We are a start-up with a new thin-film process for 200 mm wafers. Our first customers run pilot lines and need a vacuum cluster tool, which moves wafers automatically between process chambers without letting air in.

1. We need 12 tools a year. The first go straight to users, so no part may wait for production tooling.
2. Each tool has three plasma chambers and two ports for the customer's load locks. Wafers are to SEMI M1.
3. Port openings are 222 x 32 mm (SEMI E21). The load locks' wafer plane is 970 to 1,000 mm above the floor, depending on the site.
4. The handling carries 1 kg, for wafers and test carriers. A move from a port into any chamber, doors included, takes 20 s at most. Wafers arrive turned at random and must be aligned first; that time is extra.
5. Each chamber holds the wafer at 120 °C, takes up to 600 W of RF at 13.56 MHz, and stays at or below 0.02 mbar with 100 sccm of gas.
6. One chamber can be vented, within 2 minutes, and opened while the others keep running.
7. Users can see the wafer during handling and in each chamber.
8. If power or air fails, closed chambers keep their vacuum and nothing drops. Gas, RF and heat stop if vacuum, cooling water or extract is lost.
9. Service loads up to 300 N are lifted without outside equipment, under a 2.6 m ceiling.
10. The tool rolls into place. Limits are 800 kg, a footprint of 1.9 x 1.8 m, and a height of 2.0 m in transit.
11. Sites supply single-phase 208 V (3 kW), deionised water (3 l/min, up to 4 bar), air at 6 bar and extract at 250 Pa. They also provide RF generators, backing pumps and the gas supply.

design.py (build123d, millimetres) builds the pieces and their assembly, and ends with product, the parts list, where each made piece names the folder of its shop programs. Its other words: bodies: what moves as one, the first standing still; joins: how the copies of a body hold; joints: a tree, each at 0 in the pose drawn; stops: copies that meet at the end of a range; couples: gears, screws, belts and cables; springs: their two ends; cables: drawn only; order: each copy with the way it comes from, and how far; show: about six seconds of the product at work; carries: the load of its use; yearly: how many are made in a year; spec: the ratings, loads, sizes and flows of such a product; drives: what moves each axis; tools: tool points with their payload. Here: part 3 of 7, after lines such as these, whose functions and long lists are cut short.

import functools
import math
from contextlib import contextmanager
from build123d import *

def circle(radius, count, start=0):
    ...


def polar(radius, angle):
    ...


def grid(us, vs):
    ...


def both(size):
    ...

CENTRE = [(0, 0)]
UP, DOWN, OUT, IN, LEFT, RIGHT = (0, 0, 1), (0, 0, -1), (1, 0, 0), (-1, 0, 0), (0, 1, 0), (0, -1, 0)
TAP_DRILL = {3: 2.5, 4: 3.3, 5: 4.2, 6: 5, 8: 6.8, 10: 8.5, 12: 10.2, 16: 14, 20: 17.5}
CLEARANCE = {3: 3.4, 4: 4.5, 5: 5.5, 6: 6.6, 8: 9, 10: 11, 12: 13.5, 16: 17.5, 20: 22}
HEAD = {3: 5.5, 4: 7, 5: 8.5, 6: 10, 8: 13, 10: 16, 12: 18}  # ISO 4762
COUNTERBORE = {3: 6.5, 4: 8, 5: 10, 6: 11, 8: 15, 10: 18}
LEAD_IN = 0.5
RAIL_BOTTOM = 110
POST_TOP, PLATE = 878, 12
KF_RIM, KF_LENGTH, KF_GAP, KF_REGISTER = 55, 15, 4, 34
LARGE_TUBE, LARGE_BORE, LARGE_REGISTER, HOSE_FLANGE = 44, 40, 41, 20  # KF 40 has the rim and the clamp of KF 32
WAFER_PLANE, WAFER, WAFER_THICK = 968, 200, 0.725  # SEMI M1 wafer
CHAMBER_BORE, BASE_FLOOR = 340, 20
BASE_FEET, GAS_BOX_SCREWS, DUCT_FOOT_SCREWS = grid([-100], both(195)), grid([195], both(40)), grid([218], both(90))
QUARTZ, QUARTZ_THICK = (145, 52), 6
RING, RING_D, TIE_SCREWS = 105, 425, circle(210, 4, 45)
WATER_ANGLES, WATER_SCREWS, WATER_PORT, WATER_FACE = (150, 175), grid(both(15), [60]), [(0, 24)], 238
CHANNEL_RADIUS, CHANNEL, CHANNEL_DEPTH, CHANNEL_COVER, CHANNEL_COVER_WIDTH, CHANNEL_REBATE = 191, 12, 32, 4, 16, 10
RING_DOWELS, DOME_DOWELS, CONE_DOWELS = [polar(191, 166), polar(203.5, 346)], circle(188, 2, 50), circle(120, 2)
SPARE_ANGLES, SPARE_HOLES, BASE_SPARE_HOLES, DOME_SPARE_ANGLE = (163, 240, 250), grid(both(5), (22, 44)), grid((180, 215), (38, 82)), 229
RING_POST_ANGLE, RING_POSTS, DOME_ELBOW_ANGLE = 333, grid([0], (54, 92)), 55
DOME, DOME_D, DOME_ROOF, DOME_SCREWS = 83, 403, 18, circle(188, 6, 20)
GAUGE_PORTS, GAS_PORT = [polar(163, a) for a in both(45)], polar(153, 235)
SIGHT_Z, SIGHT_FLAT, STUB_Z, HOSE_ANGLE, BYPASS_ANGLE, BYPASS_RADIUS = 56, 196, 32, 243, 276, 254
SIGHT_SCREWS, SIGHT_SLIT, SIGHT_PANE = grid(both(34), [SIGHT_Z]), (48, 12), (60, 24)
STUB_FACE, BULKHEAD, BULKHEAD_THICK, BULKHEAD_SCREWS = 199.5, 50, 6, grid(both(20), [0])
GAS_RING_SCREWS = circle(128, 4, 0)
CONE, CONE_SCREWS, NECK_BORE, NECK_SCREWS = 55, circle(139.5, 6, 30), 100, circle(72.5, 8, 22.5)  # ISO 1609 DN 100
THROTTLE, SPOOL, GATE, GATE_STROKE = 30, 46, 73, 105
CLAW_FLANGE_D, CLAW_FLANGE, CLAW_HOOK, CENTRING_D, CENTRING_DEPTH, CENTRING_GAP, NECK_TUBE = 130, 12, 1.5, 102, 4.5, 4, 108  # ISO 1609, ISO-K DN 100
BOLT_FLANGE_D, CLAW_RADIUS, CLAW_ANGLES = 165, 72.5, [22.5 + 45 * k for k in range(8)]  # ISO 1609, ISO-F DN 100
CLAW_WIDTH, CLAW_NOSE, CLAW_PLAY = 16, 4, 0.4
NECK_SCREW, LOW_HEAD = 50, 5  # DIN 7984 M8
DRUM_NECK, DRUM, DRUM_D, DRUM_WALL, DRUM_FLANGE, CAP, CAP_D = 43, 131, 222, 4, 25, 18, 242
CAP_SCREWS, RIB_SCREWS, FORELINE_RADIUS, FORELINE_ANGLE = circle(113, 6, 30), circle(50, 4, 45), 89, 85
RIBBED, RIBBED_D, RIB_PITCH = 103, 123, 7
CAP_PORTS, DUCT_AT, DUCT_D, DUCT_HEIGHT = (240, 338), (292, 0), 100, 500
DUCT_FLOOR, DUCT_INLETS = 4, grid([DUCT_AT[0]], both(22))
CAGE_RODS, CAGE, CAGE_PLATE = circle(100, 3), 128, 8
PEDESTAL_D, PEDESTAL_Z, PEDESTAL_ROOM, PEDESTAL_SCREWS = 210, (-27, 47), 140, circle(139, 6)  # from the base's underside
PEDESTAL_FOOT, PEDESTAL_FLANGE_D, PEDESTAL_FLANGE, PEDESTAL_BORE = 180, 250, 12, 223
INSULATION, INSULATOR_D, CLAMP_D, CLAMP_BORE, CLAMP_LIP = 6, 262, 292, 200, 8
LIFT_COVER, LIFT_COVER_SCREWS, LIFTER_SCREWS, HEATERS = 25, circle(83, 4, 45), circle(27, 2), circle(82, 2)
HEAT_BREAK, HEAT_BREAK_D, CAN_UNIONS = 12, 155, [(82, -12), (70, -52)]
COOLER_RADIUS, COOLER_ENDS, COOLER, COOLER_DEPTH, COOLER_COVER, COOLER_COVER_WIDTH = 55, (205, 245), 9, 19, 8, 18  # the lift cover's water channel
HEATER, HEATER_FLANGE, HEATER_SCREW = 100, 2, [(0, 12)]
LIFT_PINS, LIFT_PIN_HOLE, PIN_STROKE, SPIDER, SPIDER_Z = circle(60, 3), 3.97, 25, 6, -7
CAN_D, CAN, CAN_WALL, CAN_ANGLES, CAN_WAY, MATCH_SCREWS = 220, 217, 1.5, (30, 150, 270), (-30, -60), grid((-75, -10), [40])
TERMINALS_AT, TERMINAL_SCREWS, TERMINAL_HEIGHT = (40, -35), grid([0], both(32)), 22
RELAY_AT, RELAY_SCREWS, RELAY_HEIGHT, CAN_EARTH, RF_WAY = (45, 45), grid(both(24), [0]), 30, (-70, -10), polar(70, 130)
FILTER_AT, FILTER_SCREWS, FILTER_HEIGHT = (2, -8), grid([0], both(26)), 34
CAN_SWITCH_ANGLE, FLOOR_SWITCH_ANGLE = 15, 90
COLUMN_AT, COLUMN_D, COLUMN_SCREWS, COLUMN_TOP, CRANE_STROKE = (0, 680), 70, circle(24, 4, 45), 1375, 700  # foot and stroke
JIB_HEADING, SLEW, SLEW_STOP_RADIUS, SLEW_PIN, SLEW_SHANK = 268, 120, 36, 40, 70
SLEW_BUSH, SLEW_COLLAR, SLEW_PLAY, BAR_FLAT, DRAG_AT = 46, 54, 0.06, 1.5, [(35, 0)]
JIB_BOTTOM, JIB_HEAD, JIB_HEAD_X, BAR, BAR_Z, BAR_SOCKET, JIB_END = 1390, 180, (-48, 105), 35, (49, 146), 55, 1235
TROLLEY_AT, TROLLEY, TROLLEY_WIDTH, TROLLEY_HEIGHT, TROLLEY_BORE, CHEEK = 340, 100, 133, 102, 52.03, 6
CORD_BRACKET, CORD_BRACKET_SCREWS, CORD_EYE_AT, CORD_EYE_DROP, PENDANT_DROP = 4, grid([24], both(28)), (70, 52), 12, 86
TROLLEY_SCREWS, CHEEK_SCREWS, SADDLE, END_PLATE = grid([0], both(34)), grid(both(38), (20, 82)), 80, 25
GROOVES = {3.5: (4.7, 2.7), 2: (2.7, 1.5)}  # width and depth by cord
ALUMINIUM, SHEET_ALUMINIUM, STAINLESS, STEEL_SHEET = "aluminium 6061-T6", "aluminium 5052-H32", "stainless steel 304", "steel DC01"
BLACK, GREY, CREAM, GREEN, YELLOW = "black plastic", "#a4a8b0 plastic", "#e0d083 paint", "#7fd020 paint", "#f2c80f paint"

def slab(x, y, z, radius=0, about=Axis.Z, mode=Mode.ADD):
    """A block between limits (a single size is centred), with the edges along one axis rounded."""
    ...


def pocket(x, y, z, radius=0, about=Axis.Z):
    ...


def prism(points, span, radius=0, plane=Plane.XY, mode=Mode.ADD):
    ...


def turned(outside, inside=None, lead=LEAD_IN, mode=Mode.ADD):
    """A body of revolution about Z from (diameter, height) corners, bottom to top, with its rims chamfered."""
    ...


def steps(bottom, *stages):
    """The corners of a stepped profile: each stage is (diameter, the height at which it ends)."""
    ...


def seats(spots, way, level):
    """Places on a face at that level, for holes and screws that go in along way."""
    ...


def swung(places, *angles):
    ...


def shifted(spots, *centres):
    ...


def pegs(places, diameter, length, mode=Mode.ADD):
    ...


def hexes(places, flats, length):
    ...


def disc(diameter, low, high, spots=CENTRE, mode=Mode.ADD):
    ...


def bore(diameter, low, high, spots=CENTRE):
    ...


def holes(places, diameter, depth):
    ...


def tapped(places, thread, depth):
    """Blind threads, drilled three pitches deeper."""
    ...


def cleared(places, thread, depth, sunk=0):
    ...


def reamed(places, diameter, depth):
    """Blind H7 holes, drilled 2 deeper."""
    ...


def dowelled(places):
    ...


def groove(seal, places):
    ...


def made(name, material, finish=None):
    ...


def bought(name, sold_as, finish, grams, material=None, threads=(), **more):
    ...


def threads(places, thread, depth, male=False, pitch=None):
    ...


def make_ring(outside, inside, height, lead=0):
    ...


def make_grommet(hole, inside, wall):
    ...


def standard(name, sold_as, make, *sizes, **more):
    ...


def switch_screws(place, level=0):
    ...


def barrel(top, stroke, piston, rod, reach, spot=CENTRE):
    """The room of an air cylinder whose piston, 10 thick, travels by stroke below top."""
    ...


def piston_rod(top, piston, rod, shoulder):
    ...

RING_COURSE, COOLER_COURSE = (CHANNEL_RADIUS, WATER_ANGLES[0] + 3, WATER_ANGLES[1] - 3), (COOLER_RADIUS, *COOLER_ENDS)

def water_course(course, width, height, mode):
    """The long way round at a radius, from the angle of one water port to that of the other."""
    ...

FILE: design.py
RING_POST_SEATS = swung(seats(RING_POSTS, IN, RING_D / 2), RING_POST_ANGLE)


@made("Wall ring", ALUMINIUM)
def make_wall_ring():  # its tie screws only squeeze the seal, and are tightened to 10 N m
    with BuildPart() as ring:
        disc(RING_D - 9, 0, 12)
        disc(RING_D, 12, RING)
        bore(CHAMBER_BORE, 0, RING)
        water_course(RING_COURSE, CHANNEL, CHANNEL_DEPTH, Mode.SUBTRACT)
        water_course(RING_COURSE, CHANNEL_COVER_WIDTH, CHANNEL_REBATE, Mode.SUBTRACT)  # keeps the bead off the joint face
        with BuildSketch():
            with PolarLocations(math.hypot(*TIE_SCREWS[0]) + 10, len(TIE_SCREWS), 45):
                SlotCenterToCenter(20, CLEARANCE[10])
        extrude(amount=RING, mode=Mode.SUBTRACT)
        groove("Chamber seal", seats(CENTRE, DOWN, RING))
        tapped(seats(DOME_SCREWS, DOWN, RING), 8, 18)
        dowelled(seats(RING_DOWELS, UP, 0) + seats(DOME_DOWELS, DOWN, RING))
        tapped(swung(seats(WATER_SCREWS, IN, RING_D / 2), *WATER_ANGLES), 5, 13)
        tapped(swung(seats(SPARE_HOLES, IN, RING_D / 2), *SPARE_ANGLES), 4, 7)
        tapped(RING_POST_SEATS, 8, 12)
        holes(swung(seats(WATER_PORT, IN, RING_D / 2), *WATER_ANGLES), 7, 22)
    return ring.part


WATER_BLOCK_Z, WATER_INLET = (16, 100), [(226, 0)]


@made("Water block", ALUMINIUM)
def make_water_block():
    with BuildPart() as block:
        slab((205, WATER_FACE), 46, WATER_BLOCK_Z, 2)
        bore(RING_D, *WATER_BLOCK_Z)
        cleared(seats(WATER_SCREWS, IN, WATER_FACE), 5, 30, 6)
        holes(seats(WATER_INLET, DOWN, WATER_BLOCK_Z[1]), TAP_DRILL[8], WATER_BLOCK_Z[1] - WATER_PORT[0][1])
        holes(seats(WATER_INLET, DOWN, WATER_BLOCK_Z[1]), 8, 10)
        holes(seats(WATER_PORT, OUT, RING_D / 2 - 1), 7, 19)
        holes(seats(WATER_PORT, OUT, RING_D / 2 - 1), 13.5, 1 + GROOVES[2][1])
    return block.part


# Each threaded fitting seals under its collar on a bonded washer of its own, which isn't drawn
def stud_fitting(thread, *stages, nuts=(), way=0):
    """A fitting that stands on a male thread: its stepped stem, hexagons (flats, from, to) on it, and the way through it."""
    with BuildPart() as fitting:
        turned(steps(-thread, (thread, 0), *stages), lead=0.3)
        for flats, low, high in nuts:
            hexes(seats(CENTRE, DOWN, high), flats, high - low)
        if way:
            bore(way, -thread, stages[-1][1])
    return fitting.part


def stud(thread):
    return threads(seats(CENTRE, DOWN, 0), thread, thread, True)


@bought("Hose nipple", "hose nipple M8 with union nut", "brass", 18, threads=stud(8))
def make_hose_nipple():
    return stud_fitting(8, (10, 20), nuts=[(13, 0, 12)], way=5)


@bought("Ring post", "spacer post M8 x 24", "stainless steel", 30, threads=stud(8))
def make_ring_post():
    return stud_fitting(8, (14, 24), nuts=[(15, 0, 6)])


WATER_ELBOW_ENDS = seats(CENTRE, DOWN, 38)[0], seats([(0, 14)], OUT, -24)[0]


@bought("Water elbow", "hose elbow with two union nuts, on a swivelling M8 mounting stud", "brass", 60, threads=stud(8))
def make_water_elbow():
    with BuildPart() as elbow:
        add(stud_fitting(8, (20, 24), (12, WATER_ELBOW_ENDS[0].position.Z), nuts=[(15, 26, 35)]))
        pegs(WATER_ELBOW_ENDS[1:], 12, 20)
        holes(WATER_ELBOW_ENDS[:1], 7, 29)
        holes(WATER_ELBOW_ENDS[1:], 6, 24)
    return elbow.part


@bought("Vent elbow", "swivel elbow M16 for 6 mm tube", "nickel", 45, threads=stud(16))
def make_vent_elbow():
    with BuildPart() as elbow:
        add(stud_fitting(16, (18, 24), nuts=[(22, 0, 7)]))
        pegs(seats([(0, 16)], IN, 0), 11, 24)
    return elbow.part


@bought("Edge sensor", "vacuum-tight reflective laser sensor M12, 24 V, analogue", "nickel", 40, threads=stud(12))
def make_edge_sensor():
    return stud_fitting(12, (13, 36), nuts=[(17, 0, 6)])


WIDE_GAUGE = "Pirani and piezo vacuum gauge, 0.0001 to 1500 mbar, with atmosphere switch, M12, 24 V, CAN"


@bought("Chamber gauge", WIDE_GAUGE, "nickel", 120, threads=stud(12))
@bought("Hub gauge", WIDE_GAUGE, "nickel", 120, threads=stud(12))
def make_hub_gauge():
    return stud_fitting(12, (13, 12), (30, 58), nuts=[(19, 0, 8)])


@bought("Vacuum switch", "absolute pressure switch M12, 24 V, two contacts that close under 10 mbar", "stainless steel", 90, threads=stud(12))
def make_vacuum_switch():
    return stud_fitting(12, (13, 12), (26, 48), nuts=[(19, 0, 8)])


NITROGEN_INLET, NITROGEN_PLUG = seats([(0, 24)], IN, 24)[0], seats(CENTRE, DOWN, 62)[0]


# It purges a chamber, or fills its 22 l in 70 s, with the slit door shut and the rest of the tool at work. The chamber's gauge shuts it at atmosphere.
@bought("Nitrogen valve", "vent valve M12, normally closed, 24 V 2.5 W, with 20 l/min restrictor and 70 mbar relief valve", "stainless steel", 160, threads=stud(12))
def make_nitrogen_valve():
    with BuildPart() as valve:
        add(stud_fitting(12, (13, 12), (24, 36), (30, NITROGEN_PLUG.position.Z), nuts=[(19, 0, 8)]))
        pegs([NITROGEN_INLET], 11, 20)
        holes([NITROGEN_INLET], 4, 24)
        bore(5, -12, 28)
    return valve.part


@bought("Short manometer", "compact capacitance manometer 1 Torr, M12, 24 V, CAN", "stainless steel", 160, threads=stud(12))
def make_short_manometer():  # behind the rear tower
    return stud_fitting(12, (13, 16), (32, 62), nuts=[(19, 0, 10)])


SIGHT_SEAT = seats([(0, SIGHT_Z)], OUT, -SIGHT_FLAT)
WATER_ELBOW_SEAT = swung(seats([(0, STUB_Z)], IN, DOME_D / 2), DOME_ELBOW_ANGLE)
HOSE_SEAT, BYPASS_SEAT = swung(seats([(0, STUB_Z)], IN, STUB_FACE), HOSE_ANGLE, BYPASS_ANGLE)


def sight_slot(span, width, height, mode=Mode.SUBTRACT):
    slab(span, width, (SIGHT_Z - height / 2, SIGHT_Z + height / 2), height / 2, Axis.X, mode)


def bulkhead_screws(place, level=0):
    return [place * seat for seat in seats(BULKHEAD_SCREWS, DOWN, level)]


@made("Dome", ALUMINIUM)
def make_dome():
    roof = DOME - DOME_ROOF
    with BuildPart() as dome:
        disc(DOME_D, 0, DOME)
        bore(CHAMBER_BORE, 0, roof)
        bore(200, roof, DOME)
        pocket((-DOME_D / 2, -SIGHT_FLAT), 110, (SIGHT_Z - 16, SIGHT_Z + 16))
        sight_slot((-DOME_D / 2, -160), *SIGHT_SLIT)
        groove("Sight seal", SIGHT_SEAT)
        tapped(seats(SIGHT_SCREWS, OUT, -SIGHT_FLAT), 4, 9)
        groove("Cone seal", seats(CENTRE, DOWN, DOME))
        cleared(seats(DOME_SCREWS, DOWN, DOME), 8, DOME, 9)
        tapped(seats(CONE_SCREWS, DOWN, DOME) + seats(GAS_RING_SCREWS, UP, roof), 5, 12)
        bore(12, roof, DOME, GAUGE_PORTS)
        tapped(seats([GAS_PORT], DOWN, DOME), 8, 9)
        bore(3.5, roof, DOME, [GAS_PORT])
        dowelled(seats(DOME_DOWELS, UP, 0) + seats(CONE_DOWELS, DOWN, DOME))
        for place, face in ((HOSE_SEAT, BULKHEAD + 2), (BYPASS_SEAT, 28)):  # spot faces
            holes([place * Pos(0, 0, 3)], face, 3)
        holes([HOSE_SEAT], 16, 36)
        groove("Rod seal", [HOSE_SEAT])
        tapped(bulkhead_screws(HOSE_SEAT), 4, 10)
        tapped([BYPASS_SEAT], 12, 14)  # blind: it only carries the valve
        tapped(swung(seats([(0, 48)], IN, DOME_D / 2), DOME_SPARE_ANGLE) + WATER_ELBOW_SEAT, 8, 12)
    return dome.part


SIGHT = "slit viewport 48 x 12 with quartz pane 60 x 24 x 6"


@bought("Sight frame", SIGHT, "stainless steel", 90)
def make_sight_frame():
    with BuildPart() as frame:
        slab((-SIGHT_FLAT - 10, -SIGHT_FLAT), 80, (SIGHT_Z - 15, SIGHT_Z + 15), 8, Axis.X)
        sight_slot((-SIGHT_FLAT - 10, -SIGHT_FLAT), 54, SIGHT_SLIT[1])
        sight_slot((-SIGHT_FLAT - QUARTZ_THICK, -SIGHT_FLAT), *SIGHT_PANE)
        cleared(seats(SIGHT_SCREWS, OUT, -SIGHT_FLAT - 10), 4, 10, 3)
    return frame.part


@bought("Sight pane", SIGHT, "black glass", 10, "glass")
def make_sight_pane():
    with BuildPart() as pane:
        sight_slot((-SIGHT_FLAT - QUARTZ_THICK, -SIGHT_FLAT), *SIGHT_PANE, Mode.ADD)
    return pane.part


BYPASS_STUB, BYPASS_JOINT, BYPASS_OUTLET = seats(CENTRE, IN, STUB_FACE), -46, seats([(BYPASS_RADIUS, 0)], RIGHT, 44)[0]
BYPASS_INLET = seats([(BYPASS_RADIUS, 0)], LEFT, BYPASS_JOINT + KF_GAP / 2)[0]
SMALL_RIM, SMALL_TUBE, SMALL_BORE, TEE_ARM = 30, 20, 16, 40  # ISO 2861 KF 16


def small_flange(place, length):
    """A KF 16 flange whose face lies at place, on a tube of that length."""
    pegs([place], SMALL_RIM, 3)
    pegs([place], SMALL_TUBE, length)


LINE_VALVE = "in-line valve KF 16, normally closed, with 24 V 8 W solenoid and a swivelling M12 mounting stud"

# The bypass roughs a chamber past its shut gate valve: dome, hose, bypass valve, and a line round the dome's back to a tee below the foreline valve.
# The two valves are never open together, so the running pump stays shut in between gate and foreline valve until the chamber is under 0.5 mbar, about a minute with 5 l/s of backing.
# The foreline valve also falls shut when the power fails or the pump's drive trips.
@bought("Foreline valve", LINE_VALVE, BLACK, 520, threads=threads(BYPASS_STUB, 12, 12, True))
@bought("Bypass valve", LINE_VALVE, BLACK, 520, threads=threads(BYPASS_STUB, 12, 12, True))
def make_bypass_valve():
    with BuildPart() as valve:
        pegs(BYPASS_STUB, 12, 12)
        pegs(seats(CENTRE, OUT, STUB_FACE), 24, 30)
        slab((BYPASS_RADIUS - 26, BYPASS_RADIUS + 22), 68, (-38, 16), 4)
        slab((BYPASS_RADIUS - 18, BYPASS_RADIUS + 30), 46, (-26, 26), 14, Axis.X)
        disc(12, 20, 38, [(BYPASS_RADIUS, 0)])
        slab((BYPASS_RADIUS - 14, BYPASS_RADIUS + 14), (-24, 14), (34, 52), 4)
        for port in (BYPASS_INLET, BYPASS_OUTLET):
            small_flange(port, 20)
        holes([BYPASS_INLET], SMALL_BORE, -2 * BYPASS_JOINT)
    return valve.part


@bought("Bypass hose", "corrugated stainless hose, KF 16 to a two-bolt bulkhead flange", "#d8d8d4 stainless steel", 190)
def make_bypass_hose():
    turn, end = HOSE_ANGLE - BYPASS_ANGLE, BYPASS_JOINT - KF_GAP / 2
    flange = swung(BYPASS_STUB, turn)[0]
    with BuildPart() as hose:
        with BuildLine() as line:
            FilletPolyline(polar(STUB_FACE, turn), polar(BYPASS_RADIUS / math.cos(math.radians(turn)), turn), (BYPASS_RADIUS, end), radius=36)
        path = line.wire()
        with BuildSketch(Plane(path @ 0, z_dir=path % 0)):
            Circle(SMALL_TUBE / 2)
        sweep(path=path)
        pegs([Plane(path @ (k / 21), z_dir=path % (k / 21)).location for k in range(4, 20)], 37, 5.5)
        pegs([flange * Pos(0, 0, BULKHEAD_THICK)], BULKHEAD, BULKHEAD_THICK)
        pegs(seats([(BYPASS_RADIUS, 0)], RIGHT, end), SMALL_RIM, 3)
        cleared(bulkhead_screws(flange, BULKHEAD_THICK), 4, BULKHEAD_THICK)
        with BuildSketch(Plane(path @ 0, z_dir=path % 0)):
            Circle(SMALL_BORE / 2)
        sweep(path=path, mode=Mode.SUBTRACT)
    return hose.part


@bought("Small centring ring", "KF 16 centring ring with FKM O-ring", "black rubber", 4, "rubber FKM")
def make_small_centring_ring():
    with BuildPart() as ring:
        turned(steps(-2, (SMALL_BORE - 0.2, 0), (19, KF_GAP), (SMALL_BORE - 0.2, KF_GAP + 2)), steps(-2, (14, KF_GAP + 2)), lead=0)
        with Locations((0, 0, KF_GAP / 2)):
            Torus(11.5, 2.5)
    return ring.part


@bought("Small clamp jaw", "KF 16 two-piece clamp with screws", "stainless steel", 25, STAINLESS)
def make_small_clamp_jaw():
    rim = KF_GAP / 2 + 3
    with BuildPart() as jaw:
        turned(steps(-8, (40, 8)), steps(-8, (SMALL_TUBE + 3, -rim), (SMALL_RIM, rim), (SMALL_TUBE + 3, 8)), lead=0)
        for side in ((-27, -18), (18, 27)):
            slab((0, 6), side, 10)
        pocket((-30, 0), 60, 20)
    return jaw.part


@bought("Small hose flange", "KF 16 hose flange", STAINLESS, 28, STAINLESS)
def make_small_hose_flange():
    with BuildPart() as flange:
        turned(steps(0, (SMALL_RIM, 3), (SMALL_TUBE, HOSE_FLANGE)), steps(0, (SMALL_BORE, HOSE_FLANGE)), lead=0)
    return flange.part


TEE_INLET, TEE_OUTLET, TEE_BRANCH = seats(CENTRE, UP, 0) + seats(CENTRE, DOWN, 2 * TEE_ARM) + seats([(0, TEE_ARM)], IN, TEE_ARM)


@bought("Foreline tee", "KF 16 tee", STAINLESS, 130, STAINLESS)
def make_foreline_tee():
    with BuildPart() as tee:
        for port in (TEE_INLET, TEE_OUTLET, TEE_BRANCH):
            small_flange(port, TEE_ARM)
        holes([TEE_INLET], SMALL_BORE, 2 * TEE_ARM)
        holes([TEE_BRANCH], SMALL_BORE, TEE_ARM)
    return tee.part


GAUGE_STEM, GAUGE_RISER, MANOMETER = 182, 28, "capacitance manometer 1 Torr, 24 V, CAN, on a 1/2 inch stem with face-seal unions"


@bought("Gauge stem", MANOMETER, "stainless steel", 260, threads=stud(12))
def make_gauge_stem():
    with BuildPart() as stem:
        add(stud_fitting(12, (13, GAUGE_STEM), nuts=[(21, 0, 34), (24, 56, 80), (22, 100, 126)]))
        pegs(seats([(0, 62)], IN, 36), 6, 30)  # the toggle of its shut-off valve
    return stem.part


@bought("Manometer", MANOMETER, "black paint", 650)
def make_manometer():
    with BuildPart() as gauge:
        turned(steps(GAUGE_STEM, (71, GAUGE_STEM + 88)), lead=3)
        slab((-4, 12), 24, (GAUGE_STEM + 88, GAUGE_STEM + 130), 4)
    return gauge.part


@bought("Stem clamp", MANOMETER, "stainless steel", 50)
def make_stem_clamp():
    low = GAUGE_STEM - 46
    with BuildPart() as clamp:
        turned(steps(low, (46, low + 14)), steps(low, (13, low + 14)))
        slab((-42, -20), 6, (low + 4, low + 10), 2)
    return clamp.part


RISER_TOP = seats(CENTRE, DOWN, GAUGE_RISER)


@bought("Gauge riser", "face-seal extension M12", "stainless steel", 70, threads=stud(12) + threads(RISER_TOP, 12, 14))
def make_gauge_riser():
    with BuildPart() as riser:
        add(stud_fitting(12, (18, GAUGE_RISER), nuts=[(24, 0, GAUGE_RISER)], way=7))
        holes(RISER_TOP, 12, 14)
    return riser.part


@bought("Port plug", "sealing plug M12", "stainless steel", 20, threads=stud(12))
def make_port_plug():
    return stud_fitting(12, (14, 8), nuts=[(19, 0, 8)])


@bought("Gas inlet", "face-seal gas fitting 1/4 inch, M8", "stainless steel", 45, threads=stud(8))
def make_gas_inlet():
    return stud_fitting(8, (7, 62), nuts=[(12, 0, 10), (15, 22, 44)], way=3.5)


@made("Gas ring", ALUMINIUM)
def make_gas_ring():
    with BuildPart() as ring:
        disc(314, -10, 0)
        bore(236, -10, 0)
        with BuildSketch():
            Circle(155)
            Circle(147, mode=Mode.SUBTRACT)
        extrude(amount=-4, mode=Mode.SUBTRACT)
        bore(1.5, -10, 0, circle(151, 12, 15))
        bore(CLEARANCE[5], -10, 0, GAS_RING_SCREWS)
    return ring.part


CONE_RIM = 6


@made("Cone", ALUMINIUM)
def make_cone():
    with BuildPart() as cone:
        turned([(290, 0), (290, CONE_RIM), (266, CONE_RIM), (186, CONE)], [(200, 0), (NECK_BORE, 40), (NECK_BORE, CONE)])
        groove("Neck seal", seats(CENTRE, DOWN, CONE))
        bore(CLEARANCE[5], 0, CONE_RIM, CONE_SCREWS)
        tapped(seats(NECK_SCREWS, DOWN, CONE), 8, 17)
        dowelled(seats(CONE_DOWELS, UP, 0))
    return cone.part


THROTTLE_VALVE, THROTTLE_FACE = "butterfly throttle valve DN 100 with geared stepper actuator 24 V 2.5 N m, its driver and encoder", -190
VANE_AXLE = seats([(0, THROTTLE / 2)], IN, 65)


@bought("Throttle ring", THROTTLE_VALVE, "#b9a276 stainless steel", 2800)
def make_throttle_ring():
    with BuildPart() as ring:
        turned(steps(0, (170, THROTTLE)), steps(0, (NECK_BORE, THROTTLE)))
        slab((-120, -80), 40, (2, THROTTLE - 2))
        holes(VANE_AXLE, 8, 130)
        bore(CLEARANCE[8], 0, THROTTLE, NECK_SCREWS)
    return ring.part


@bought("Throttle vane", THROTTLE_VALVE, "stainless steel", 210)
def make_throttle_vane():
    with BuildPart() as vane:
        pegs([VANE_AXLE[0] * Pos(0, 0, -0.05)], 7.94, 129.9)
        pegs(seats([(0, THROTTLE / 2)], LEFT, -1.5), NECK_BORE - 1, 3)
    return vane.part


@bought("Blue throttle drive", THROTTLE_VALVE, "#2f5fc0 paint", 1100)
@bought("Red throttle drive", THROTTLE_VALVE, "#d2200f paint", 1100)
def make_throttle_drive():
    with BuildPart() as drive:
        slab((THROTTLE_FACE, -120), 146, (-16, 55), 4)
    return drive.part


@bought("Throttle dial", THROTTLE_VALVE, "aluminium", 40)
def make_throttle_dial():
    with BuildPart() as dial:
        pegs(seats([(-22, 16)], IN, THROTTLE_FACE), 56, 8)
        slab((THROTTLE_FACE - 13, THROTTLE_FACE - 8), (-29, -15), (-10, 42))
    return dial.part


@bought("Throttle plug", THROTTLE_VALVE, "#3a3526 plastic", 50)
def make_throttle_plug():
    with BuildPart() as plug:
        slab((THROTTLE_FACE - 4, THROTTLE_FACE), (26, 66), (12, 50), 4, Axis.X)
        pegs(seats([(46, 31)], IN, THROTTLE_FACE - 4), 30, 42)
    return plug.part


SPOOL_FOOT, SPOOL_TOP = 10, SPOOL - CENTRING_GAP - CLAW_FLANGE - CLAW_NOSE


@made("Spool", STAINLESS)
def make_spool():
    with BuildPart() as spool:
        turned(steps(0, (BOLT_FLANGE_D, SPOOL_FOOT), (NECK_TUBE, SPOOL_TOP)), steps(0, (NECK_BORE, SPOOL_TOP)))
        groove("Neck seal", seats(CENTRE, UP, 0))
        cleared(seats(NECK_SCREWS, DOWN, SPOOL_FOOT), 8, SPOOL_FOOT, LOW_HEAD)  # the heads lie flush, so that the claws pass over them
    return spool.part


def pump_flange():
    """ISO-F DN 100, its face at Z = 0: a recess for the centring ring, and a hole for each stud."""
    turned(steps(0, (BOLT_FLANGE_D, CLAW_FLANGE)), steps(0, (CENTRING_D, CENTRING_DEPTH), (NECK_BORE, CLAW_FLANGE)), lead=0)
    bore(CLEARANCE[8], 0, CLAW_FLANGE, [polar(CLAW_RADIUS, angle) for angle in CLAW_ANGLES])


# A rotor crash twists the tower with up to 2000 N m. The eight claws under the gate valve sit in seats of this flange, which is turned to the gate's heading before it is welded.
# With no help from friction, that is 160 MPa on the seats' flanks, and 95 MPa of shear in the claws' bolts, the pump's studs and the spool's eight screws. Claws and pump nuts are tightened to 25 N m.
@made("Claw flange", STAINLESS)
def make_claw_flange():  # its face is ISO 1609, ISO-K DN 100
    back, root = CLAW_FLANGE + CLAW_NOSE, NECK_TUBE / 2 + 1.5
    with BuildPart() as flange:
        turned(steps(0, (CLAW_FLANGE_D, back)), steps(0, (CENTRING_D, CENTRING_DEPTH), (NECK_BORE, back)), lead=0)
        for length, floor in ((16, CLAW_FLANGE), (7.5, CLAW_FLANGE - CLAW_HOOK)):  # for each claw's nose, and for its hook
            with BuildSketch(Plane.XY.offset(floor)):
                with PolarLocations(root + length / 2, len(CLAW_ANGLES), CLAW_ANGLES[0]):
                    RectangleRounded(length, CLAW_WIDTH + CLAW_PLAY, 2.2)
            extrude(amount=back - floor, mode=Mode.SUBTRACT)
    return flange.part


@bought("Neck centring ring", "ISO-K DN 100 centring ring with FKM O-ring", "black rubber", 45, "rubber FKM")
def make_neck_centring_ring():
    with BuildPart() as ring:
        turned(steps(-2, (CENTRING_D - 0.2, 0), (107, CENTRING_GAP), (CENTRING_D - 0.2, CENTRING_GAP + 2)), steps(-2, (NECK_BORE - 0.4, CENTRING_GAP + 2)), lead=0)
        with Locations((0, 0, CENTRING_GAP / 2)):
            Torus(55.5, 2.5)
    return ring.part


GATE_VALVE, GATE_BONNET, GATE_AXIS = "gate valve DN 100 ISO-F with air actuator, solenoid 24 V and position switch", 165, [(45, 38)]
GATE_FACES = seats(CENTRE, UP, 0) + seats(CENTRE, DOWN, GATE)
GATE_HOLES = [face * Pos(*polar(CLAW_RADIUS, angle), 0) for face in GATE_FACES for angle in CLAW_ANGLES]
GATE_PLATE, GATE_PLATE_Z = 108, (32, 41)


# Its actuator has a bore of 50 and takes 4.9 bar; the shut gate locks past centre.
@bought("Gate valve", GATE_VALVE, "#c9c9c0 aluminium", 3800, threads=threads(GATE_HOLES, 8, 12))
def make_gate_valve():
    with BuildPart() as valve:
        turned(steps(0, (BOLT_FLANGE_D, GATE)))
        prism([(-92, -45), (-50, -84), (GATE_BONNET, -84), (GATE_BONNET, 84), (-50, 84), (-92, 45)], (16, GATE - 16), 12)
        slab((GATE_BONNET - 16, GATE_BONNET), 178, (7, GATE - 7), 5, Axis.X)
        pegs(seats(grid(both(78), (15, GATE - 15)), OUT, GATE_BONNET), 10, 5)
        bore(NECK_BORE, 0, GATE)
        pocket((-GATE_PLATE / 2, GATE_STROKE + GATE_PLATE / 2), GATE_PLATE + 0.2, (GATE_PLATE_Z[0] - 0.1, GATE_PLATE_Z[1] + 0.1), 40)
        holes(GATE_FACES, CENTRING_D, CENTRING_DEPTH)
        holes(GATE_HOLES, 8, 12)
    return valve.part


@bought("Gate plate", GATE_VALVE, "stainless steel", 400)
def make_gate_plate():
    with BuildPart() as plate:
        slab((GATE_STROKE - GATE_PLATE / 2, GATE_STROKE + GATE_PLATE / 2), GATE_PLATE, GATE_PLATE_Z, 42)
    return plate.part


@bought("Gate cylinder", GATE_VALVE, GREEN, 700)
def make_gate_cylinder():
    with BuildPart() as cylinder:
        pegs(seats(GATE_AXIS, OUT, GATE_BONNET), 54, 240)
    return cylinder.part


@bought("Gate end cap", GATE_VALVE, "aluminium", 90)
def make_gate_end_cap():
    with BuildPart() as cap:
        pegs(seats(GATE_AXIS, OUT, GATE_BONNET + 240), 42, 10)
        pegs(seats(GATE_AXIS, OUT, GATE_BONNET + 250), 14, 18)
        pegs(seats([(GATE_BONNET + 261, GATE_AXIS[0][0])], UP, GATE_AXIS[0][1]), 9, 20)
    return cap.part


@bought("Gate solenoid", GATE_VALVE, "#e0a820 paint", 220)
def make_gate_solenoid():
    with BuildPart() as solenoid:
        slab((GATE_BONNET + 62, GATE_BONNET + 104), (GATE_AXIS[0][0] + 27, GATE_AXIS[0][0] + 52), (14, 68), 3)
        slab((GATE_BONNET + 104, GATE_BONNET + 140), (GATE_AXIS[0][0] + 28, GATE_AXIS[0][0] + 50), (22, 50), 3)
        disc(11, -4, 86, [(GATE_BONNET + 82, GATE_AXIS[0][0] + 40)])
    return solenoid.part


@bought("Gate switch", GATE_VALVE, BLACK, 120)
def make_gate_switch():
    with BuildPart() as switch:
        slab((GATE_BONNET, GATE_BONNET + 34), (-68, 14), (17, 55), 3, Axis.X)
        slab((GATE_BONNET + 34, GATE_BONNET + 190), (-16, 14), (17, 50), 3, Axis.X)
        pegs(seats([(-48, 36)], OUT, GATE_BONNET + 34), 15, 8)
        band = seats(GATE_AXIS, OUT, GATE_BONNET + 140)
        pegs(band, 65, 12)
        holes(band, 54, 12)
    return switch.part


CLAW_REACH, CLAW_THREAD = CENTRING_GAP + CLAW_FLANGE, 10
CLAW_BOLT = seats([(CLAW_RADIUS, 0)], DOWN, 0)


@bought("Claw clamp", "ISO-K DN 100 single claw with its M8 bolt", "zinc steel", 70, threads=threads(CLAW_BOLT, 8, CLAW_THREAD, True))
def make_claw_clamp():
    with BuildPart() as claw:
        slab((CLAW_FLANGE_D / 2 + 0.5, 88), 20, (0, CLAW_REACH + CLAW_NOSE), 2)
        slab((58, 70), CLAW_WIDTH, (CLAW_REACH, CLAW_REACH + CLAW_NOSE))
        slab((58, 61.5), CLAW_WIDTH, (CLAW_REACH - CLAW_HOOK, CLAW_REACH))
        hexes(seats([(CLAW_RADIUS, 0)], UP, CLAW_REACH + CLAW_NOSE), 13, 5)
        pegs(CLAW_BOLT, 8, CLAW_THREAD)
    return claw.part


PUMP_STUD = CLAW_REACH + 9  # how far a stud stands out of the gate valve


@bought("Pump stud", "stud M8 x 35, steel 8.8", "zinc steel", 11, threads=threads(seats(CENTRE, DOWN, PUMP_STUD), 8, PUMP_STUD + CLAW_THREAD, True))
def make_pump_stud():
    with BuildPart() as pin:
        turned(steps(-CLAW_THREAD, (8, PUMP_STUD)))
    return pin.part


# Each pump is bought whole, in the casing in which its maker balanced and burst-tested it; only the lifting cage on its foot holes is made here.
PUMP = "turbomolecular pump 330 l/s, ISO-F DN 100, with its drive, 48 V 2 A"
NECK_TOP = DRUM_NECK - CENTRING_GAP


@bought("Drum neck", PUMP, STAINLESS, 3100)
def make_drum_neck():
    with BuildPart() as neck:
        turned([(NECK_TUBE, CLAW_FLANGE), (NECK_TUBE, 19), (164, 19), (DRUM_D, NECK_TOP - 4), (DRUM_D, NECK_TOP)], steps(CLAW_FLANGE, (NECK_BORE, NECK_TOP)), lead=0)
        with BuildSketch():  # room for each stud, its nut and a spanner
            with Locations(*[Rot(0, 0, angle) * Pos(90, 0) for angle in CLAW_ANGLES]):
                RectangleRounded(68, 24, 4)
        extrude(amount=NECK_TOP - 6, mode=Mode.SUBTRACT)
        pump_flange()
    return neck.part


@bought("Drum", PUMP, "#a7a392 stainless steel", 2800)
def make_drum():
    with BuildPart() as drum:
        turned([(DRUM_D, 0), (DRUM_D, 13), (DRUM_D - 2, 14), (DRUM_D, 15), (DRUM_D, DRUM)], steps(0, (DRUM_D - 2 * DRUM_WALL, DRUM)), lead=0)
    return drum.part


standard("Drum flange", PUMP, make_ring, CAP_D, DRUM_D - 2 * DRUM_WALL, DRUM_FLANGE, LEAD_IN, finish=STAINLESS, grams=2000)
CAP_PORT_SEATS = swung(seats([(0, CAP / 2)], IN, CAP_D / 2 - 1), *CAP_PORTS)
CAGE_SEATS, FORELINE_SEAT = seats(CAGE_RODS, DOWN, CAP), Rot(0, 0, FORELINE_ANGLE) * Pos(FORELINE_RADIUS, 0, CAP) * Rot(0, 0, -90)


@bought("Pump cap", PUMP, "aluminium", 1900, threads=threads(CAGE_SEATS, 8, 10) + threads(CAP_PORT_SEATS, 6, 7) + threads(bulkhead_screws(FORELINE_SEAT), 4, 10))
def make_pump_cap():
    with BuildPart() as cap:
        turned(steps(0, (CAP_D, CAP)), steps(0, (80, CAP)))
        bore(COUNTERBORE[6], CAP - 6.5, CAP, CAP_SCREWS)
        disc(HEAD[6], CAP - 6.5, CAP - 0.5, CAP_SCREWS)
        holes(CAGE_SEATS, 8, 10)
        holes([FORELINE_SEAT], SMALL_BORE, CAP)
        groove("Rod seal", [FORELINE_SEAT])
        holes(bulkhead_screws(FORELINE_SEAT), 4, 10)
        holes([place * Pos(0, 0, 2) for place in CAP_PORT_SEATS], 14, 2)  # spot faces
        holes(CAP_PORT_SEATS, 6, 7)
    return cap.part


PUMP_LEAD = swung(seats([(0, 77)], IN, RIBBED_D / 2), 60)


@bought("Ribbed housing", PUMP, "#141414 anodised", 1700)
def make_ribbed_housing():
    ribs = [stage for k in range(1, 10) for stage in ((RIBBED_D, k * RIB_PITCH), (RIBBED_D - 12, k * RIB_PITCH + 4))]
    with BuildPart() as housing:
        turned(steps(0, *ribs, (RIBBED_D, RIBBED)), lead=1)
        disc(HEAD[6], RIBBED, RIBBED + 5, RIB_SCREWS)
        bore(80, 0, RIBBED - 10)
        holes(PUMP_LEAD, 8, 25)
    return housing.part


@bought("Pump cartridge", PUMP, "aluminium", 5500)
def make_pump_cartridge():  # the stator stack, rotor and motor
    stages = [stage for k in range(6) for stage in ((DRUM_D - 2 * DRUM_WALL, -128 + 18 * k), (100, -120 + 18 * k))]
    with BuildPart() as cartridge:
        turned(steps(-138, *stages, (DRUM_D - 2 * DRUM_WALL, 0), (79.6, 108)), lead=0)
        bore(SMALL_BORE, -30, 0, [polar(FORELINE_RADIUS, FORELINE_ANGLE)])
    return cartridge.part


FORELINE_DROP = 65  # the flange's axis lies 33 from the pump's casing: room for a KF 16 clamp and its screws
ELBOW_OUTLET = seats([(0, FORELINE_DROP)], UP, -14)[0]


@bought("Foreline elbow", "return bend, KF 16 to a two-bolt bulkhead flange", "stainless steel", 170)
def make_foreline_elbow():
    ends = CENTRE + [(0, FORELINE_DROP)]
    with BuildPart() as elbow:
        disc(BULKHEAD, 0, BULKHEAD_THICK)
        disc(24, 0, 46, ends)
        pegs(seats([(0, 32)], LEFT, 0), SMALL_TUBE, FORELINE_DROP)
        small_flange(ELBOW_OUTLET, 14)
        bore(SMALL_BORE, -14, 42, ends)
        holes(seats([(0, 32)], LEFT, 0), SMALL_BORE - 1, FORELINE_DROP)
        bore(CLEARANCE[4], 0, BULKHEAD_THICK, BULKHEAD_SCREWS)
    return elbow.part


PURGE_VALVE = "pump vent valve 24 V with M6 stub"


@bought("Purge valve", PURGE_VALVE, "stainless steel", 120, threads=stud(6))
def make_purge_valve():
    with BuildPart() as valve:
        add(stud_fitting(6, (12, 12)))
        slab(26, (-24, 18), (12, 42), 3)
        pegs(seats([(0, 2)], UP, 42), 14, 18)
    return valve.part


@bought("Purge coil", PURGE_VALVE, BLACK, 110)
def make_purge_coil():
    with BuildPart() as coil:
        slab(30, (-72, -24), (8, 44), 3)
        slab(22, (-92, -72), (12, 38), 3)
    return coil.part


@bought("Purge plug", "sealing plug M6", "stainless steel", 3, threads=stud(6))
def make_purge_plug():
    return stud_fitting(6, (9, 3), nuts=[(10, 0, 3)])


@made("Cage rod", STAINLESS)
def make_cage_rod():
    with BuildPart() as rod:
        turned(steps(0, (22, CAGE)))
        tapped(seats(CENTRE, UP, 0) + seats(CENTRE, DOWN, CAGE), 8, 16)
    return rod.part


@made("Cage plate", STAINLESS)
def make_cage_plate():
    with BuildPart() as plate:
        disc(CAP_D, 0, CAGE_PLATE)
        bore(CLEARANCE[8], 0, CAGE_PLATE, CAGE_RODS)
        bore(CLEARANCE[10], 0, CAGE_PLATE)
    return plate.part


@bought("Lifting eye", "DIN 580 eye bolt M10", "stainless steel", 110, threads=threads(seats(CENTRE, DOWN, 0), 10, 20, True))
def make_lifting_eye():
    with BuildPart() as eye:
        turned([(10, -20), (10, 0), (25, 0), (25, 5), (12, 20)], lead=0)
        with Locations((0, 0, 37)):
            Torus(18.5, 4.5, rotation=(90, 0, 0))
    return eye.part


RING_LEDGE, CLAMP_SEAT = PEDESTAL_Z[1] - 6, -2 * INSULATION - PEDESTAL_FLANGE
CLAMP_UNDER = CLAMP_SEAT - CLAMP_LIP
CAN_BORE, CAN_FLOOR = CAN_D - 2 * CAN_WALL, 10
CAN_BOTTOM = CLAMP_UNDER - CAN
CAN_SWITCH = Rot(0, 0, CAN_SWITCH_ANGLE) * seats([(CAN_D / 2, 0)], UP, CLAMP_UNDER)[0]
FLOOR_SWITCH = Rot(0, 0, FLOOR_SWITCH_ANGLE) * Pos(CAN_BORE / 2, 0, CAN_FLOOR) * Rot(0, 0, 180)


def can_seats(height, radius):
    return swung(seats([(0, height)], IN, radius), *CAN_ANGLES)


# The pedestal is the RF electrode and the heater. It floats between two PTFE rings, with 6 mm of insulation all round, and has no earth wire:
# the match's blocking capacitor lets it take its self-bias. The earthed clamp ring and the interlocked can screen it.
# It sheds 3.5 W/K through the heat break and its screws to the water-cooled lift cover, and 1.2 W/K to the base: 450 W at 120 C. The heaters (600 W) give way to the plasma's heat,
# about 300 W at full power. With all 600 W of RF on it, it would settle at 153 C; the heaters' cut-outs stop RF and heat at 150 C, 50 under the seals' limit.
@made("Pedestal", ALUMINIUM)
def make_pedestal():
    bottom, top = PEDESTAL_Z
    with BuildPart() as pedestal:
        turned(steps(bottom, (PEDESTAL_FOOT, -INSULATION - PEDESTAL_FLANGE), (PEDESTAL_FLANGE_D, -INSULATION), (PEDESTAL_D, RING_LEDGE), (WAFER + 2, top)))
        bore(PEDESTAL_ROOM, bottom, top - 16)
        bore(5, 0, top, LIFT_PINS)  # hot, these holes move 0.15 outward from the cool pins
        groove("Lift cover seal", seats(CENTRE, UP, bottom))
        tapped(seats(LIFT_COVER_SCREWS, UP, bottom), 5, 15)
        reamed(seats(HEATERS, UP, bottom), 8, HEATER - LIFT_COVER - HEAT_BREAK + 1)
    return pedestal.part


@made("Upper insulator", "PTFE", "white plastic")
def make_upper_insulator():
    with BuildPart() as ring:
        turned(steps(-INSULATION, (PEDESTAL_FLANGE_D, 0), (PEDESTAL_BORE - 1, BASE_FLOOR + 5)), steps(-INSULATION, (PEDESTAL_D + 0.6, BASE_FLOOR + 5)))
        groove("Pedestal seal", seats(CENTRE, UP, -INSULATION))
    return ring.part


@made("Lower insulator", "PTFE", "white plastic")
def make_lower_insulator():
    with BuildPart() as ring:
        turned(steps(0, (INSULATOR_D - 1, -CLAMP_SEAT - 1)), steps(0, (CLAMP_BORE - 8, INSULATION), (PEDESTAL_FLANGE_D + 1, -CLAMP_SEAT - 1)))
    return ring.part


@made("Pedestal clamp", ALUMINIUM)
def make_pedestal_clamp():
    with BuildPart() as ring:
        turned(steps(CLAMP_UNDER - 12, (CAN_BORE - 0.6, CLAMP_UNDER), (CLAMP_D, 0)), steps(CLAMP_UNDER - 12, (CLAMP_BORE, CLAMP_SEAT), (INSULATOR_D, 0)))
        bore(CLEARANCE[6], CLAMP_UNDER, 0, PEDESTAL_SCREWS)
        holes(can_seats(CLAMP_UNDER - 6, CAN_BORE / 2), 4, 10)
        tapped(switch_screws(CAN_SWITCH), 4, 11)
    return ring.part


@bought("Heater", "cartridge heater 8 x 100 with flange and 40 mm cold end, 208 V 300 W, with insulated thermocouple and thermal cut-out 150 C", "stainless steel", 36)
def make_heater():
    with BuildPart() as heater:
        slab(9, (-5, 17), (-HEATER_FLANGE, 0), 3)
        disc(7.95, 0, HEATER)
        bore(CLEARANCE[4], -HEATER_FLANGE, 0, HEATER_SCREW)
    return heater.part


@made("Focus ring", ALUMINIUM, "#d8d4c8 anodised aluminium")
def make_focus_ring():
    with BuildPart() as ring:
        turned(steps(0, (236, 8)), steps(0, (WAFER + 2.4, 8)))
    return ring.part


@made("Heat break", STAINLESS)
def make_heat_break():  # its wall and height set how much heat the pedestal sheds
    with BuildPart() as ring:
        turned(steps(0, (HEAT_BREAK_D, HEAT_BREAK)), steps(0, (PEDESTAL_ROOM, HEAT_BREAK)), lead=0.3)
    return ring.part


# The water keeps this cover, and the pin lifter with its switches and tubes under it, below 45 C. Its channel is welded shut on the air side.
@made("Lift cover", ALUMINIUM)
def make_lift_cover():
    with BuildPart() as cover:
        turned(steps(0, (PEDESTAL_FOOT, LIFT_COVER), (PEDESTAL_ROOM - 0.2, LIFT_COVER + 1.5)), steps(0, (14, LIFT_COVER + 1.5)))
        groove("Lift cover seal", seats(CENTRE, DOWN, LIFT_COVER))
        groove("Rod seal", seats(CENTRE, UP, 0))
        water_course(COOLER_COURSE, COOLER, COOLER_DEPTH, Mode.SUBTRACT)
        water_course(COOLER_COURSE, COOLER_COVER_WIDTH, CHANNEL_REBATE, Mode.SUBTRACT)
        bore(CLEARANCE[5], 0, LIFT_COVER, LIFT_COVER_SCREWS)
        bore(8.5, 0, LIFT_COVER, HEATERS)
        tapped(swung(seats(shifted(HEATER_SCREW, HEATERS[0]), UP, 0), 0, 180), 4, 10)
        tapped(seats(LIFTER_SCREWS, UP, 0), 5, 10)
    return cover.part


COOLER_PORTS = [polar(COOLER_RADIUS, angle) for angle in COOLER_ENDS]


@made("Cooler cover", ALUMINIUM)
def make_cooler_cover():
    with BuildPart() as cover:
        water_course(COOLER_COURSE, COOLER_COVER_WIDTH - 0.5, COOLER_COVER, Mode.ADD)
        bore(8, 0, COOLER_COVER, COOLER_PORTS)
    return cover.part


PIN_LIFTER, LIFTER_TOP = "double-acting bellows-sealed air lifter with reed switches, bore 20, stroke 25, 4.9 bar", PEDESTAL_Z[0] - HEAT_BREAK - LIFT_COVER
LIFTER_TIP = seats(CENTRE, DOWN, SPIDER_Z - LIFTER_TOP)


@bought("Pin lifter", PIN_LIFTER, "aluminium", 420)
def make_pin_lifter():
    with BuildPart() as body:
        turned(steps(-108, (44, -8), (66, 0)))
        barrel(-50, PIN_STROKE, 20, 12, 0)
        bore(CLEARANCE[5], -8, 0, LIFTER_SCREWS)
    return body.part


@bought("Lifter rod", PIN_LIFTER, "stainless steel", 90, threads=threads(LIFTER_TIP, 5, 12))
def make_lifter_rod():
    with BuildPart() as rod:
        piston_rod(-50 - PIN_STROKE, 20, 12, SPIDER_Z - LIFTER_TOP)
        holes(LIFTER_TIP, 5, 12)
    return rod.part


@made("Pin spider", ALUMINIUM)
def make_pin_spider():
    with BuildPart() as spider:
        with BuildSketch() as plan:
            with PolarLocations(math.hypot(*LIFT_PINS[0]) / 2, len(LIFT_PINS)):
                SlotCenterToCenter(math.hypot(*LIFT_PINS[0]), 14)
            fillet(plan.vertices().filter_by(lambda corner: Vector(corner).length < 20), 10)
        extrude(amount=SPIDER)
        bore(LIFT_PIN_HOLE, 0, SPIDER, LIFT_PINS)
        bore(CLEARANCE[5], 0, SPIDER)
    return spider.part


standard("Lift pin", "ISO2338 4x50", lambda: Solid.make_cylinder(2, 50))
CAN_SCREW_HEIGHTS = (CAN_FLOOR / 2, CAN - 6)
CAN_UNIT_SCREWS = shifted(TERMINAL_SCREWS, TERMINALS_AT) + shifted(RELAY_SCREWS, RELAY_AT) + shifted(FILTER_SCREWS, FILTER_AT)


@made("Can", SHEET_ALUMINIUM, "aluminium")
def make_can():
    with BuildPart() as can:
        add(make_ring(CAN_D, CAN_BORE, CAN))
        for height in CAN_SCREW_HEIGHTS:
            cleared(can_seats(height, CAN_D / 2), 4, 3)
    return can.part


@bought("Terminal block", "plug-in terminal block with cable clamp, 24 ways, 400 V 16 A, keyed", "#8e9298 plastic", 70)
def make_terminal_block():
    with BuildPart() as block:
        slab(26, 74, (0, 4), 3)
        slab(26, 54, (4, TERMINAL_HEIGHT))
        bore(CLEARANCE[4], 0, 4, TERMINAL_SCREWS)
    return block.part


@bought("Heater control", "temperature controller with solid state relay and fuse, 208 V 6 A", BLACK, 90)
def make_heater_control():
    with BuildPart() as relay:
        slab(58, 45, (0, 4), 3)
        slab(38, 45, (4, RELAY_HEIGHT))
        bore(CLEARANCE[4], 0, 4, RELAY_SCREWS)
    return relay.part


# The heaters', thermocouples' and reed switches' leads are all insulated from the pedestal, and leave it through chokes, which keep the RF in.
@bought("RF filter", "RF choke filter 13.56 MHz, 12 lines, 250 V 6 A", "aluminium", 160)
def make_rf_filter():
    with BuildPart() as block:
        slab(32, 62, (0, 4), 3)
        slab(32, 42, (4, FILTER_HEIGHT))
        bore(CLEARANCE[4], 0, 4, FILTER_SCREWS)
    return block.part


UNION_ENDS = seats(CENTRE, UP, -24)[0], seats(CENTRE, DOWN, 20)[0]


@bought("Water union", "bulkhead union M16, hose nipple to push-in 8 mm tube", "stainless steel", 45, threads=threads(seats(CENTRE, DOWN, 0), 16, CAN_FLOOR, True))
def make_water_union():
    inner, outer = (end.position.Z for end in UNION_ENDS)
    with BuildPart() as union:
        turned(steps(inner, (13, -CAN_FLOOR), (16, 0), (10, outer)), steps(inner, (6, outer)), lead=0.3)
        hexes(seats(CENTRE, UP, 0), 19, 8)
    return union.part


standard("Can grommet", "edge grommet for a 38 mm hole", make_grommet, 38, 33, CAN_FLOOR, finish="black rubber", material="rubber", grams=6)


@made("Can floor", ALUMINIUM)
def make_can_floor():
    with BuildPart() as floor:
        turned(steps(0, (CAN_BORE - 0.6, CAN_FLOOR)))
        bore(CLEARANCE[5], 0, CAN_FLOOR, MATCH_SCREWS)
        bore(38, 0, CAN_FLOOR, [CAN_WAY])
        bore(16, 0, CAN_FLOOR, [RF_WAY] + CAN_UNIONS)
        bore(4, 0, CAN_FLOOR, CAN_UNIT_SCREWS)
        holes(switch_screws(FLOOR_SWITCH), 4, CAN_FLOOR)
        bore(5, 0, CAN_FLOOR, [CAN_EARTH])
        tapped(can_seats(CAN_FLOOR / 2, CAN_BORE / 2), 4, 10)
    return floor.part


MATCH_TOP = seats(MATCH_SCREWS, DOWN, 0)


# Each module carries its own match, as the sites supply generators alone.
@bought("Matching box", "RF matching network 13.56 MHz 600 W, with blocking capacitor and 10 megohm bias divider", "#f0dc80 paint", 3200, threads=threads(MATCH_TOP, 5, 12))
def make_matching_box():
    with BuildPart() as box:
        slab((-105, 12), (-20, 110), (-225, 0), 3)
        slab((-80, 5), (-10, 100), (-245, -225), 3)
        pegs(seats(grid((-97, 4), (-18, -133, -205)), LEFT, -21.5), 6, 1.5)  # its cover's screw heads
        holes(MATCH_TOP, 5, 12)
    return box.part


@made("Duct foot", ALUMINIUM)
def make_duct_foot():
    with BuildPart() as foot:
        prism([(209, -104), (250, -104), (DUCT_AT[0] + 62, -40), (DUCT_AT[0] + 62, 40), (250, 104), (209, 104)], (0, PLATE), 6)
        bore(DUCT_D + 0.2, DUCT_FLOOR, PLATE, [DUCT_AT])
        bore(GLAND + 0.5, 0, DUCT_FLOOR, DUCT_INLETS)
        bore(CLEARANCE[6], 0, PLATE, DUCT_FOOT_SCREWS)
    return foot.part


standard("Exhaust duct", "PVC duct pipe 100 x 3, 500 long", make_ring, DUCT_D, DUCT_D - 6, DUCT_HEIGHT, finish="white plastic", material="PVC", grams=640)


@bought("Duct elbow", "PVC elbow 100 with socket", "white plastic", 700, "PVC")
def make_duct_elbow():
    with BuildPart() as elbow:
        turned(steps(-84, (128, 52)), steps(-84, (DUCT_D + 0.1, 0), (DUCT_D - 6, 52)), lead=0)
        with BuildSketch(Plane.XY.offset(52)):
            Circle(DUCT_D / 2 + 4)
            Circle(DUCT_D / 2 - 3, mode=Mode.SUBTRACT)
        revolve(axis=Axis((72, 0, 52), LEFT), revolution_arc=90)
    return elbow.part


# ======== Crane: X runs along the jib

# The crane lifts a pump with its cage, 21 kg. Its limiter stops the hoist at 375 N on the hook: at the jib's end that is 650 N m on the column, and 104 MPa in the slew pin.
COLUMN = "linear actuator, column type 70 mm, DC motor 24 V 120 W, self-locking screw, stroke 700, 1500 N, 800 N m sideways, with limit switches and encoder"
COLUMN_FOOT = seats(COLUMN_SCREWS, UP, 0)


@bought("Crane column", COLUMN, "#8b8672 stainless steel", 7500, threads=threads(COLUMN_FOOT, 8, 20))
def make_crane_column():
    with BuildPart() as column:
        turned(steps(0, (COLUMN_D, 1040)))
        bore(62, 30, 60 + CRANE_STROKE)
        bore(56, 30, 1040)
        holes(COLUMN_FOOT, 8, 20)
    return column.part


@bought("Crane mast", COLUMN, "stainless steel", 6000)
def make_crane_mast():
    with BuildPart() as mast:
        turned(steps(30, (61.9, 60), (55.9, COLUMN_TOP - RAIL_BOTTOM)), lead=0)
        holes(seats(CENTRE, DOWN, COLUMN_TOP - RAIL_BOTTOM), SLEW_PIN, SLEW_SHANK + 3)
    return mast.part


BUSH_COLLAR = 3
SLEW_FLANGE = JIB_BOTTOM - BUSH_COLLAR - COLUMN_TOP
SLEW_PIN_TOP = SLEW_FLANGE + JIB_HEAD + 2 * BUSH_COLLAR + 0.5

@made("Slew pin", STAINLESS)
def make_slew_pin():
    with BuildPart() as pin:
        turned(steps(-SLEW_SHANK, (SLEW_PIN - SLEW_PLAY, 0), (92, SLEW_FLANGE), (SLEW_PIN - SLEW_PLAY, SLEW_PIN_TOP)))
        bore(10, 0, SLEW_FLANGE, [(-SLEW_STOP_RADIUS, 0)])
        bore(5, 0, SLEW_FLANGE, CORD_BRACKET_SCREWS)
        tapped(seats(CENTRE, DOWN, SLEW_PIN_TOP), 10, 22)
    return pin.part


@bought("Slew bush", "flanged bronze bush 40 x 46 x 30", "bronze", 110, "sintered bronze")
def make_slew_bush():
    with BuildPart() as bush:
        turned(steps(-BUSH_COLLAR, (SLEW_COLLAR, 0), (SLEW_BUSH + 0.04, 27)), steps(-BUSH_COLLAR, (SLEW_PIN, 27)))
    return bush.part


@made("Slew cap", STAINLESS)
def make_slew_cap():
    with BuildPart() as cap:
        turned(steps(0, (SLEW_COLLAR, 6)), steps(0, (CLEARANCE[10], 6)))
    return cap.part


BAR_SCREWS = seats(grid([JIB_HEAD_X[1] - BAR_SOCKET / 2], BAR_Z), LEFT, -36)
SLEW_CLAMP_SEAT = seats([(0, JIB_HEAD / 2)], OUT, JIB_HEAD_X[0])
SLEW_CLAMP_REACH = -JIB_HEAD_X[0] - (SLEW_PIN - SLEW_PLAY) / 2


# At 10 N m its tip bears on the slew pin with 4 kN and holds 26 N m; the parked jib pulls with 11 N m on a ramp of 1 in 12.
@bought("Slew clamp", "adjustable clamping lever M12 x 32 with brass tip", "black paint", 130, threads=threads(seats(CENTRE, DOWN, 4), 12, 28, True))
def make_slew_clamp():
    with BuildPart() as lever:
        turned(steps(-SLEW_CLAMP_REACH, (8, -24), (12, 4), (19, 20), (25, 40)))
        slab(14, (-95, 0), (30, 40), 5)
    return lever.part


@made("Jib head", ALUMINIUM, "nickel")
def make_jib_head():
    with BuildPart() as head:
        prism([(JIB_HEAD_X[0], -48), (35, -48), (55, -36), (JIB_HEAD_X[1], -36), (JIB_HEAD_X[1], 36), (55, 36), (35, 48), (JIB_HEAD_X[0], 48)], (0, JIB_HEAD), 12)
        bore(SLEW_PIN + 1, 0, JIB_HEAD)
        holes(seats(CENTRE, UP, 0) + seats(CENTRE, DOWN, JIB_HEAD), SLEW_BUSH, 28)
        holes(seats(grid([0], BAR_Z), IN, JIB_HEAD_X[1]), BAR, BAR_SOCKET)
        holes(BAR_SCREWS, 10, 22)
        holes(SLEW_CLAMP_SEAT, 12, 30)
        with BuildSketch():  # track of the slew stop
            with BuildLine(mode=Mode.PRIVATE) as track:
                CenterArc((0, 0), SLEW_STOP_RADIUS, 180.5 - SLEW + 0.3, 2 * SLEW - 1.6)
            SlotArc(track.wire(), HEAD[10] + 1)
        extrude(amount=9, mode=Mode.SUBTRACT)
    return head.part


BAR_START = JIB_HEAD_X[1] - BAR_SOCKET
BAR_STUD = seats(CENTRE, UP, JIB_END - BAR_START + END_PLATE)


@bought("Jib bar", "hardened and ground shaft 35 h6 x 1185, one end stepped to M20, a set screw flat at the other", "chrome", 9100, threads=threads(BAR_STUD, 20, 34, True))
def make_jib_bar():
    with BuildPart() as bar:
        turned(steps(0, (BAR - 0.04, JIB_END - BAR_START), (20, JIB_END - BAR_START + END_PLATE + 34)), lead=1)
        pocket(BAR, (-BAR, BAR_FLAT - BAR / 2), (BAR_SOCKET / 2 - 5.5, BAR_SOCKET / 2 + 5.5))
    return bar.part


@made("Jib end plate", ALUMINIUM, "nickel")
def make_jib_end_plate():
    with BuildPart() as plate:
        slab((0, END_PLATE), 54, (BAR_Z[0] - 32, BAR_Z[1] + 27), 3, Axis.X)
        holes(seats(grid([0], BAR_Z), OUT, 0), 20.2, END_PLATE)
    return plate.part


@made("Trolley", ALUMINIUM, "nickel")
def make_trolley():
    with BuildPart() as block:
        slab(TROLLEY, TROLLEY_WIDTH, (0, TROLLEY_HEIGHT))
        holes(seats([(0, BAR_Z[0])], IN, TROLLEY / 2), BAR + 3, TROLLEY)
        holes(seats([(0, BAR_Z[0])], OUT, -TROLLEY / 2), TROLLEY_BORE, 70)
        tapped(seats(TROLLEY_SCREWS, DOWN, TROLLEY_HEIGHT), 6, 14)
        tapped(swung(seats(CHEEK_SCREWS, RIGHT, TROLLEY_WIDTH / 2), 0, 180), 5, 12)
        tapped(seats(CENTRE, UP, 0), 12, 14)
        bore(10, 0, BAR_Z[0], DRAG_AT)
    return block.part


SADDLE_SINK = 30


@made("Trolley saddle", ALUMINIUM, "#6d6a58 nickel")
def make_trolley_saddle():
    with BuildPart() as saddle:
        prism([(-43, 0), (43, 0), (43, SADDLE - 20), (24, SADDLE), (-24, SADDLE), (-43, SADDLE - 20)], both(35), 1, Plane.YZ)
        holes(seats([(0, BAR_Z[1] - TROLLEY_HEIGHT)], OUT, -35), TROLLEY_BORE, 70)
        cleared(seats(TROLLEY_SCREWS, DOWN, SADDLE), 6, SADDLE, SADDLE_SINK)
    return saddle.part


@made("Trolley cheek", STAINLESS)
def make_trolley_cheek():
    with BuildPart() as cheek:
        slab(TROLLEY, (0, TROLLEY_HEIGHT), (0, CHEEK), 3)
        bore(CLEARANCE[5], 0, CHEEK, CHEEK_SCREWS)
    return cheek.part


standard("Trolley bushing", "linear ball bushing LM35UU", make_ring, 52, BAR, 70, LEAD_IN, finish="blackened steel", grams=420)


DRAG = 22


@bought("Trolley drag", "spring plunger M10 with acetal nose, 110 N", "stainless steel", 8, threads=threads(seats(CENTRE, DOWN, -2), 10, DRAG, True))
def make_trolley_drag():  # presses on the lower bar, so that the trolley stays where it is pushed
    with BuildPart() as plunger:
        turned(steps(-2 - DRAG, (10, -2), (4.5, 0)), lead=0.3)
        with BuildSketch(Plane.XY.offset(-2 - DRAG)):
            RegularPolygon(1.5, 6, major_radius=False)
        extrude(amount=3, mode=Mode.SUBTRACT)
    return plunger.part


@bought("Hook", "swivel safety hook M12, 250 kg", YELLOW, 520, threads=threads(seats(CENTRE, UP, 0), 12, 12, True))
def make_hook():
    with BuildPart() as hook:
        turned([(20, -92), (20, -72), (34, -68), (34, -56), (18, -50), (16, -12), (28, -10), (28, 0), (12, 0), (12, 12)], lead=0)
        with Locations((0, 0, -122)):
            Torus(34, 9, rotation=(90, 0, 20))
    return hook.part


@made("Cord bracket", STAINLESS, "black paint")
def make_cord_bracket():
    with BuildPart() as bracket:
        slab((14, 85), (-100, 68), (0, CORD_BRACKET), 6)
        bore(58, 0, CORD_BRACKET)
        bore(CLEARANCE[5], 0, CORD_BRACKET, CORD_BRACKET_SCREWS)
        bore(4, 0, CORD_BRACKET, [CORD_EYE_AT])
    return bracket.part


@bought("Cord eye", "strain relief eye M4 for 9 mm cord", "stainless steel", 6, threads=threads(seats(CENTRE, UP, 0), 4, CORD_BRACKET, True))
def make_cord_eye():
    with BuildPart() as eye:
        turned(steps(-5, (9, 0), (4, CORD_BRACKET)), lead=0)
        with Locations((0, 0, -CORD_EYE_DROP)):
            Torus(7.5, 2, rotation=(0, 90, 0))
    return eye.part


PENDANT, PENDANT_THICK = "crane pendant with up, down and emergency stop buttons", 36


@bought("Pendant", PENDANT, "#f4d916 plastic", 260)
def make_pendant():
    with BuildPart() as case:
        slab((-PENDANT_THICK, 0), 46, 150, 7, Axis.X)
    return case.part


@bought("Pendant button", PENDANT, BLACK, 10)
def make_pendant_button():
    with BuildPart() as button:
        pegs(seats(CENTRE, OUT, 0), 25, 7)
    return button.part


@bought("Pendant stop", PENDANT, "#c0141e plastic", 10)
def make_pendant_stop():
    with BuildPart() as button:
        pegs(seats(CENTRE, OUT, 0), 17, 12)
    return button.part
